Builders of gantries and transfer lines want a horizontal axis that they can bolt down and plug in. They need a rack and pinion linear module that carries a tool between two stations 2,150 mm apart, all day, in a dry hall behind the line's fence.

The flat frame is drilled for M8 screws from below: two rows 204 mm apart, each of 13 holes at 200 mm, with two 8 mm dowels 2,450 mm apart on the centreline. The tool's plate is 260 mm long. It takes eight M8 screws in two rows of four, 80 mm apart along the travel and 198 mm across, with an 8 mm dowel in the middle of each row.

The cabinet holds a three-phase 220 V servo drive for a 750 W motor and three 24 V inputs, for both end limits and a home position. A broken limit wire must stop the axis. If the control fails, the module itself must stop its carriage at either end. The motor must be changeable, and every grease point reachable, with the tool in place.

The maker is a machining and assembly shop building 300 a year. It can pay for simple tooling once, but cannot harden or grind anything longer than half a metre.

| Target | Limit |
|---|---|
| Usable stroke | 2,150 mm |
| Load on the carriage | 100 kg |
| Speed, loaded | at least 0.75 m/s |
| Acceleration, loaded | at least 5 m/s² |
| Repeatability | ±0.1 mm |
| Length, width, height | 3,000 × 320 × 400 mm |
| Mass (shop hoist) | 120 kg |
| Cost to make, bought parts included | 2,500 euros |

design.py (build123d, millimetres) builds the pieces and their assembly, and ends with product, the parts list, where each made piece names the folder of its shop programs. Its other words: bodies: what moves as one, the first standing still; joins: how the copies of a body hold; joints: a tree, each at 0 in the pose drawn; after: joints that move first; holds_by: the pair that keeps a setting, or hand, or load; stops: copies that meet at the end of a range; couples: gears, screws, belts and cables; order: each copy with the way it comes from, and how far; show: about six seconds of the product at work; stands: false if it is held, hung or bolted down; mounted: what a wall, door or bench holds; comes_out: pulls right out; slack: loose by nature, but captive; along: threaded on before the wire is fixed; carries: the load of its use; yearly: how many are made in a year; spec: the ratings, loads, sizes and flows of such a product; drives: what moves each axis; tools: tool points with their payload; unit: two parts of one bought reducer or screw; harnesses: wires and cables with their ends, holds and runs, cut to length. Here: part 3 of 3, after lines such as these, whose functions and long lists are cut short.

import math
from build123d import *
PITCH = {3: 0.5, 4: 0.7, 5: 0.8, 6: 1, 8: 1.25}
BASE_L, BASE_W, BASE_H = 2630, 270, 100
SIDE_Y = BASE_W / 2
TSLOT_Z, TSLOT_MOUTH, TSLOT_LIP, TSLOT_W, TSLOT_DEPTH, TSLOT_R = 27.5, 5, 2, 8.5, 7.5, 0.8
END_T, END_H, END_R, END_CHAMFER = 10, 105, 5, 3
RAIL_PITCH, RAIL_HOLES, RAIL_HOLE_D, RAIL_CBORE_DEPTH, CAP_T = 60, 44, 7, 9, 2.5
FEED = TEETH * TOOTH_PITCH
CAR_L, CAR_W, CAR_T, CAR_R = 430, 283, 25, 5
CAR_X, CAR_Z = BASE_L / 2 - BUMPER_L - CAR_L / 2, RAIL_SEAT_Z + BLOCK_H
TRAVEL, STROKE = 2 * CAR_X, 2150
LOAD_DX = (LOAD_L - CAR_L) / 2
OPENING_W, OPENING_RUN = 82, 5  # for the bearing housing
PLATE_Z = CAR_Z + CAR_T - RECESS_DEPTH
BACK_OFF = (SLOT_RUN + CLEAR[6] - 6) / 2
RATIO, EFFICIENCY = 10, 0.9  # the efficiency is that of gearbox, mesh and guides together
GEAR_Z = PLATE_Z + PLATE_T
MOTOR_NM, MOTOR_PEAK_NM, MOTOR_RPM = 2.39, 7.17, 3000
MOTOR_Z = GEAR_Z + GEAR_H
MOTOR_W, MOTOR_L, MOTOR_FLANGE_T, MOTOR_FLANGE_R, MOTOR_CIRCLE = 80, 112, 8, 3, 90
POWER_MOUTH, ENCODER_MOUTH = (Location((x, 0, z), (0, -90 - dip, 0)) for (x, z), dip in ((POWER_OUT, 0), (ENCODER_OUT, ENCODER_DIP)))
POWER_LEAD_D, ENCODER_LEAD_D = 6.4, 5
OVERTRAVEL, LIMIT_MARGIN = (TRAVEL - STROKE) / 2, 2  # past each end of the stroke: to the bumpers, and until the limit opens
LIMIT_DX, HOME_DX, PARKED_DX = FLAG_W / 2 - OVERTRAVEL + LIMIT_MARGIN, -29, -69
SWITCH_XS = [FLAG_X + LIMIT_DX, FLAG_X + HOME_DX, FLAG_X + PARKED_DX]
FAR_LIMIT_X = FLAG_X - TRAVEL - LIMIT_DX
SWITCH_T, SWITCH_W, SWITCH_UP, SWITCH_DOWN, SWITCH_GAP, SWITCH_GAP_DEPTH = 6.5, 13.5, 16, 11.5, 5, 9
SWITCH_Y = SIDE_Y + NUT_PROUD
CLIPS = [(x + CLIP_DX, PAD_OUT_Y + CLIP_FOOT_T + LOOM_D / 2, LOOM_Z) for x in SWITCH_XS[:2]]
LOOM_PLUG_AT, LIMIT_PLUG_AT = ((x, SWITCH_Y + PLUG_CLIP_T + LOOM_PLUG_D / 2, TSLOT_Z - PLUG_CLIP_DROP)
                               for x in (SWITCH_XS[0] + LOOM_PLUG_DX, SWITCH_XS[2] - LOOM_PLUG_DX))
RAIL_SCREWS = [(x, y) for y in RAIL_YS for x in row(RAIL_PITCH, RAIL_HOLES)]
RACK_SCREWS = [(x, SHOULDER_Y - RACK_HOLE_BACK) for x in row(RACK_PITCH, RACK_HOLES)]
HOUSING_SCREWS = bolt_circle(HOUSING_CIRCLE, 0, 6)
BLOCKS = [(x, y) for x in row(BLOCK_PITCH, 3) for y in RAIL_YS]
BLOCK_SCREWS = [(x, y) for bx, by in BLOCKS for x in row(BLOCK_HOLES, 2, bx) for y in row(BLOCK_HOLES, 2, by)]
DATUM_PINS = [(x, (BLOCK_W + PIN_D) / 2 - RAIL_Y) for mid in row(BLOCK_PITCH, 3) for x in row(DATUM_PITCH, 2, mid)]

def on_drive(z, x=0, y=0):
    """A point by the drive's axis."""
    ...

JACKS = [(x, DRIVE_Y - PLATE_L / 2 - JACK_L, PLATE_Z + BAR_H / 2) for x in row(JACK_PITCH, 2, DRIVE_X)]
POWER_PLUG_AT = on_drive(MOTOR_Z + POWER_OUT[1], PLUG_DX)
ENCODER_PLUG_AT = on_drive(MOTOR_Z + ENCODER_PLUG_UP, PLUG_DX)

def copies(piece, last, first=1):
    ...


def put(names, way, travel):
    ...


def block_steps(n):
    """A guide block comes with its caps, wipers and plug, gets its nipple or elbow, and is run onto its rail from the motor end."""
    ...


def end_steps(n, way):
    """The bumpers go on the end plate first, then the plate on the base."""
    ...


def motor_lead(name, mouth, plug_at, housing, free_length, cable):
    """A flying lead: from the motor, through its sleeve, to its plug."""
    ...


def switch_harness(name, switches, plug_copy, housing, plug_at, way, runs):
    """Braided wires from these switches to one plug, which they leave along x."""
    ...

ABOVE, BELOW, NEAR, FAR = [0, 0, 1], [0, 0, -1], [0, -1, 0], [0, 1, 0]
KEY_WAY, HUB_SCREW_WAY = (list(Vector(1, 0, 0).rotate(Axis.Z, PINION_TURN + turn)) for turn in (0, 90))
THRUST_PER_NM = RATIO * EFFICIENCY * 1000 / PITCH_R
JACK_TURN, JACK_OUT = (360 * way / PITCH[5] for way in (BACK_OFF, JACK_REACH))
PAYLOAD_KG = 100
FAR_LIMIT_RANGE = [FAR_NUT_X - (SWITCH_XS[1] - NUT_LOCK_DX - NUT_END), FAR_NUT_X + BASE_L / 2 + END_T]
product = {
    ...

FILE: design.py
    "joins": [
        *[[f"Rail cap-{i + 1}", f"Rail-{i // RAIL_HOLES + 1}", "press"] for i in range(len(RAIL_SCREWS))],
        *[[name, "Carriage-1", "press"] for name in copies("Datum pin", len(DATUM_PINS))],
        ["Bearing inner ring-1", "Spindle-1", "press"],
        ["Pinion-1", "Spindle-1", "press"],
        ["Clamp hub-1", "Gearbox output-1", "clamp"],
        *[[f"Line {fitting}-{n}", f"Grease line-{n}", "crimp"] for fitting in ("elbow", "union") for n in (1, 2)],
        *[[name, "Base-1", "glue"] for name in copies("Loom clip", 2)],
        ["Plug clip-1", "Loom plug-1", "clamp"],
        ["Plug clip-2", "Limit plug-1", "clamp"],
    ],
    "joints": [
        {"name": "travel", "type": "slide", "on": "frame", "moves": "carriage", "at": [CAR_X, 0, CAR_Z],
         "axis": [1, 0, 0], "range": [-TRAVEL, 0]},
        {"name": "far limit", "type": "slide", "on": "frame", "moves": "far limit", "at": [SWITCH_XS[2], SIDE_Y, TSLOT_Z],
         "axis": [-1, 0, 0], "range": FAR_LIMIT_RANGE, "comes_out": True, "holds_by": ["Set screw-3", "Base-1"]},
        *[{"name": f"jack {n}", "type": "screw", "on": "carriage", "moves": f"jack {n}", "at": list(at), "axis": NEAR,
           "pitch": PITCH[5], "range": [0, JACK_OUT], "comes_out": True, "holds_by": [f"Lock nut-{n}", "Adjuster bar-1"]}
          for n, at in enumerate(JACKS, 1)],
        # The plate slides once all four clamp screws are slack; all four hold it, and the jacks back them up
        {"name": "mesh", "type": "slide", "on": "carriage", "moves": "drive", "at": list(on_drive(PLATE_Z)), "axis": NEAR,
         "range": [0, BACK_OFF], "after": {"jack 1": JACK_TURN, "jack 2": JACK_TURN},
         "holds_by": ["Safety washer-1", "Adjusting plate-1"]},
        {"name": "pinion", "type": "hinge", "on": "drive", "moves": "pinion", "at": list(on_drive(GEAR_Z)), "axis": ABOVE},
        {"name": "rotor", "type": "hinge", "on": "drive", "moves": "rotor", "at": list(on_drive(MOTOR_Z)), "axis": ABOVE},
        # The plugs hang on the motor's flying leads, which bend every way
        *[{"name": name, "type": "ball", "on": "drive", "moves": name, "at": list(at), "axis": [1, 0, 0],
           "range": [-10, 10], "slack": True} for name, at in (("power plug", POWER_PLUG_AT), ("encoder plug", ENCODER_PLUG_AT))],
    ],
    "couples": [
        # The rotor drives the pinion, and the pinion the travel
        {"follows": "pinion", "drive": "travel", "ratio": 360 / FEED, "between": ["Pinion-1", "Rack-1"]},
        {"follows": "rotor", "drive": "pinion", "ratio": RATIO, "between": ["Gearbox input-1", "Gearbox output-1"], "unit": True},
    ],
    "stops": [
        # The strikers meet both bumpers of an end at once
        {"joint": "travel", "at": 0, "between": ["Striker-3", "Bumper-3"]},
        {"joint": "travel", "at": -TRAVEL, "between": ["Striker-1", "Bumper-1"]},
        {"joint": "far limit", "at": FAR_LIMIT_RANGE[0], "between": ["Limit nut-2", "Switch nut-1"]},
        # The mesh is set about 0.1 short of where both flanks bear, which leaves the backlash
        {"joint": "mesh", "at": 0, "between": ["Pinion-1", "Rack-1"]},
        {"joint": "mesh", "at": BACK_OFF, "between": ["Adjusting plate-1", "Clamp screw-1"]},
    ],
    "drives": [{"joint": "travel", "by": ["Motor-1", "Motor shaft-1"], "rated": int(MOTOR_NM * THRUST_PER_NM),
                "peak": int(MOTOR_PEAK_NM * THRUST_PER_NM), "speed": int(MOTOR_RPM / 60 / RATIO * FEED), "brake": False}],
    "tools": [{"on": "Carriage-1", "at": [CAR_X + LOAD_DX, 0, CAR_Z + CAR_T], "payload_kg": PAYLOAD_KG}],
    "carries": [{"on": ["Carriage-1"], "newtons": 9.81 * PAYLOAD_KG}],
    "stands": False,
    "mounted": ["Base-1"],
    # Supplies, all from the host machine's cabinet, whose cables end at the module's plugs:
    # - servo drive, three-phase 220 V, 4.5 A (13.5 A peak), with earth: the power lead;
    # - the drive's encoder port, 5 V, 0.15 A, and its 3.6 V backup cell: the encoder lead;
    # - control supply, 24 V, 0.15 A: the switch loom, which takes motor-end limit and home to two inputs of the drive,
    #   and the far limit's lead, which goes to a third. An open limit makes the drive brake with its peak torque.
    # The host's stop button cuts the drive.
    # The host must guard the motor against overload in its servo drive, fuse the 24 V at 1 A, and fence the open axis.
    # The power lead earths motor, gearbox and adjusting plate; the host earths the base through its mounting screws.
    "harnesses": [
        motor_lead("Power", POWER_MOUTH, POWER_PLUG_AT, "Mini-Fit 2x2", 35.5, {
            "kind": "4x0.75 white cable", "d": POWER_LEAD_D,
            "cores": [["U", "1", "1", "red", 4.5], ["V", "2", "2", "white", 4.5], ["W", "3", "3", "black", 4.5],
                      ["PE", "4", "4", "green-yellow", 0]]}),
        # The screen's drain wire joins the motor's frame to pin 7, and so to the screen of the host's cable
        motor_lead("Encoder", ENCODER_MOUTH, ENCODER_PLUG_AT, "Mini-Fit 2x4", 39.5, {
            "kind": "6x0.14 screened white cable", "d": ENCODER_LEAD_D,
            "cores": [["+5V", "1", "1", "red", 0.15], ["0V", "2", "2", "black", 0.15], ["BAT+", "3", "3", "orange", 0.01],
                      ["BAT-", "4", "4", "brown", 0.01], ["DATA+", "5", "5", "blue", 0.02], ["DATA-", "6", "6", "violet", 0.02],
                      ["SHIELD", "7", "7", "grey", 0]]}),
        {**switch_harness("Switch loom", ["limit", "home"], "Loom plug-1", "M8 8", LOOM_PLUG_AT, -1,
                          [["home", 29, "clip 2", LIMIT_DX - HOME_DX, "clip 1", 52, "plug"], ["limit", 29, "clip 1"]]),
         "holds": {f"clip {n}": {"by": f"Loom clip-{n}", "at": list(at), "along": [1, 0, 0]} for n, at in enumerate(CLIPS, 1)}},
        switch_harness("Far limit lead", ["far_limit"], "Limit plug-1", "M8 4", LIMIT_PLUG_AT, 1, [["far_limit", 77, "plug"]]),
    ],
    "order": [
        {"put": ["Base-1"]},
        put(copies("Rail", 2), ABOVE, 60),
        put(copies("Rail screw", len(RAIL_SCREWS)), ABOVE, 60),
        put(copies("Rail cap", len(RAIL_SCREWS)), ABOVE, 30),
        # The rack is clamped against its shoulder, and screwed down from the middle outward
        put(["Rack-1"], ABOVE, 90),
        put(copies("Rack screw", len(RACK_SCREWS)), ABOVE, 90),
        *[step for n in range(1, len(BLOCKS) + 1) for step in block_steps(n)],
        put(["Grease line-1"], FAR, 15),
        put(["Grease line-2"], NEAR, 15),
        {"group": "grease block", "steps": [
            {"put": ["Grease block-1"]},
            put(copies("Line union", 2), [1, 0, 0], 20),
            put(copies("Line nipple", 2), [-1, 0, 0], 20)]},
        put(["@grease block"], [-1, 0, 0], 20),
        {"group": "carriage", "steps": [
            {"put": ["Carriage-1"]},
            put(copies("Datum pin", len(DATUM_PINS)), BELOW, 20),
            put(copies("Striker", 4), BELOW, 20),
            put(copies("Striker screw", 4), BELOW, 40)]},
        put(["@carriage"], ABOVE, 40),
        put(copies("Block screw", len(BLOCK_SCREWS)), ABOVE, 40),
        put(copies("Grease block screw", 2), BELOW, 40),
        {"group": "spindle", "steps": [
            {"put": ["Spindle-1"]},
            put(["Bearing inner ring-1", "Bearing outer ring-1"], BELOW, 60),
            put(["Pinion key-1"], KEY_WAY, 30),
            put(["Pinion-1"], BELOW, 40),
            put(["End washer-1"], BELOW, 20),
            put(["Pinion screw-1"], BELOW, 30)]},
        {"group": "motor", "steps": [
            {"put": ["Motor-1", "Motor shaft-1", "Power sleeve-1", "Encoder sleeve-1", "Power plug-1", "Encoder plug-1"]},
            put(["Motor key-1"], [1, 0, 0], 50)]},
        {"group": "gearbox", "steps": [
            {"put": ["Gearbox-1", "Gearbox output-1", "Gearbox input-1"]},
            put(["Output key-1"], KEY_WAY, 50),
            put(["Clamp hub-1"], BELOW, 50),
            # Class 12.9, tightened to 15 N m
            put(["Hub screw-1"], HUB_SCREW_WAY, 50)]},
        {"group": "drive", "steps": [
            {"put": ["Adjusting plate-1"]},
            put(["Bearing housing-1"], BELOW, 20),
            put(copies("Housing screw", len(HOUSING_SCREWS)), ABOVE, 30),
            put(["@spindle"], BELOW, 70),
            put(["Pinion guard-1"], BELOW, 40),
            put(copies("Guard screw", 3), BELOW, 50),
            # The coupling is plugged together as the gearbox goes into its seat
            put(["Spider-1"], ABOVE, 60),
            put(["@gearbox"], ABOVE, 60),
            put(copies("Lock washer", 2), FAR, 80),
            put(copies("Lock washer", 4, 3), NEAR, 80),
            {"put": copies("Gearbox screw", 2), "path": [[0, 0, 25], [0, 80, 0]]},
            {"put": copies("Gearbox screw", 4, 3), "path": [[0, 0, 25], [0, -80, 0]]},
            put(["@motor"], ABOVE, 50),
            put(copies("Lock washer", 8, 5), ABOVE, 110),
            put(copies("Motor screw", 4), ABOVE, 130)]},
        # The drive is lowered clear of the rack, then pushed into mesh
        {"put": ["@drive"], "path": [[0, -OPENING_RUN, 0], [0, 0, 120]]},
        put(copies("Safety washer", 4), ABOVE, 20),
        put(copies("Clamp screw", 4), ABOVE, 30),
        put(["Pinion nipple-1"], [1, 0, 0], 70),
        put(["Adjuster bar-1"], ABOVE, 20),
        put(copies("Bar screw", 2), ABOVE, 30),
        put(copies("Jack screw", 2), NEAR, 30),
        put(copies("Lock nut", 2), NEAR, 15),
        *end_steps(1, -1),
        *end_steps(2, 1),
        put(["Switch nut-1", *copies("Limit nut", 2)], [1, 0, 0], 500),
        put(copies("Set screw", 3), FAR, 20),
        put(copies("Photo switch", 3), FAR, 30),
        put(copies("Switch screw", 6), FAR, 30),
        put([*copies("Loom clip", 2), *copies("Plug clip", 2)], FAR, 30),
        # Loom and lead are made up with their plugs on the bench, and go into the clips with them
        put(["Loom plug-1"], [1, 0, 0], 30),
        put(["Limit plug-1"], [-1, 0, 0], 30),
        put(copies("Clip screw", 2), FAR, 30),
        put(["Flag-1"], ABOVE, 90),
        put(copies("Flag washer", 2), FAR, 20),
        put(copies("Flag screw", 2), FAR, 20),
    ],
    "show": [
        {"move": {"far limit": SWITCH_XS[2] - FAR_LIMIT_X}, "seconds": 0.8},
        {"move": {"travel": -OVERTRAVEL - STROKE}, "seconds": 3.2},
        {"move": {"travel": -OVERTRAVEL}, "seconds": 3.2},
    ],

    "spec": {
        "size": [BASE_L + 2 * END_T, CAR_W / 2 + SWITCH_Y + SWITCH_W, MOTOR_Z + MOTOR_L],
        "grams": 94000,
        "volts": 220,
        "watts": 750,
        "work": [{"drive": "travel", "by": "motor", "out": "travel", "travel": STROKE, "newtons": 800, "rated": int(MOTOR_NM * THRUST_PER_NM)}],
        "loads": [{"on": "Carriage-1", "newtons": 9.81 * PAYLOAD_KG, "way": BELOW, "at": [CAR_X + LOAD_DX, 0, CAR_Z + CAR_T]},
                  {"joint": "pinion", "newton_metres": MOTOR_PEAK_NM * RATIO * EFFICIENCY}],
        "mates": [["Rail-1", "rail 25"], ["Base-1", "rail bed 25"], ["Guide block-1", "square block 25 top"],
                  ["Carriage-1", "square block 25 table"], ["Gearbox-1", "servo 80 input"],
                  ["Adjusting plate-1", "planetary square 90 mount"],
                  ["Gearbox output-1", "keyed shaft 20"], ["Clamp hub-1", "keyed hub 20"], ["Spindle-1", "jaw hub 24"],
                  ["Pinion-1", "keyed hub 22"],
                  ["Motor-1", "servo 80"], ["Gearbox-1", "planetary square 90"],
                  ["Carriage-1", "M8"], ["Base-1", "M8"]],
    },
}
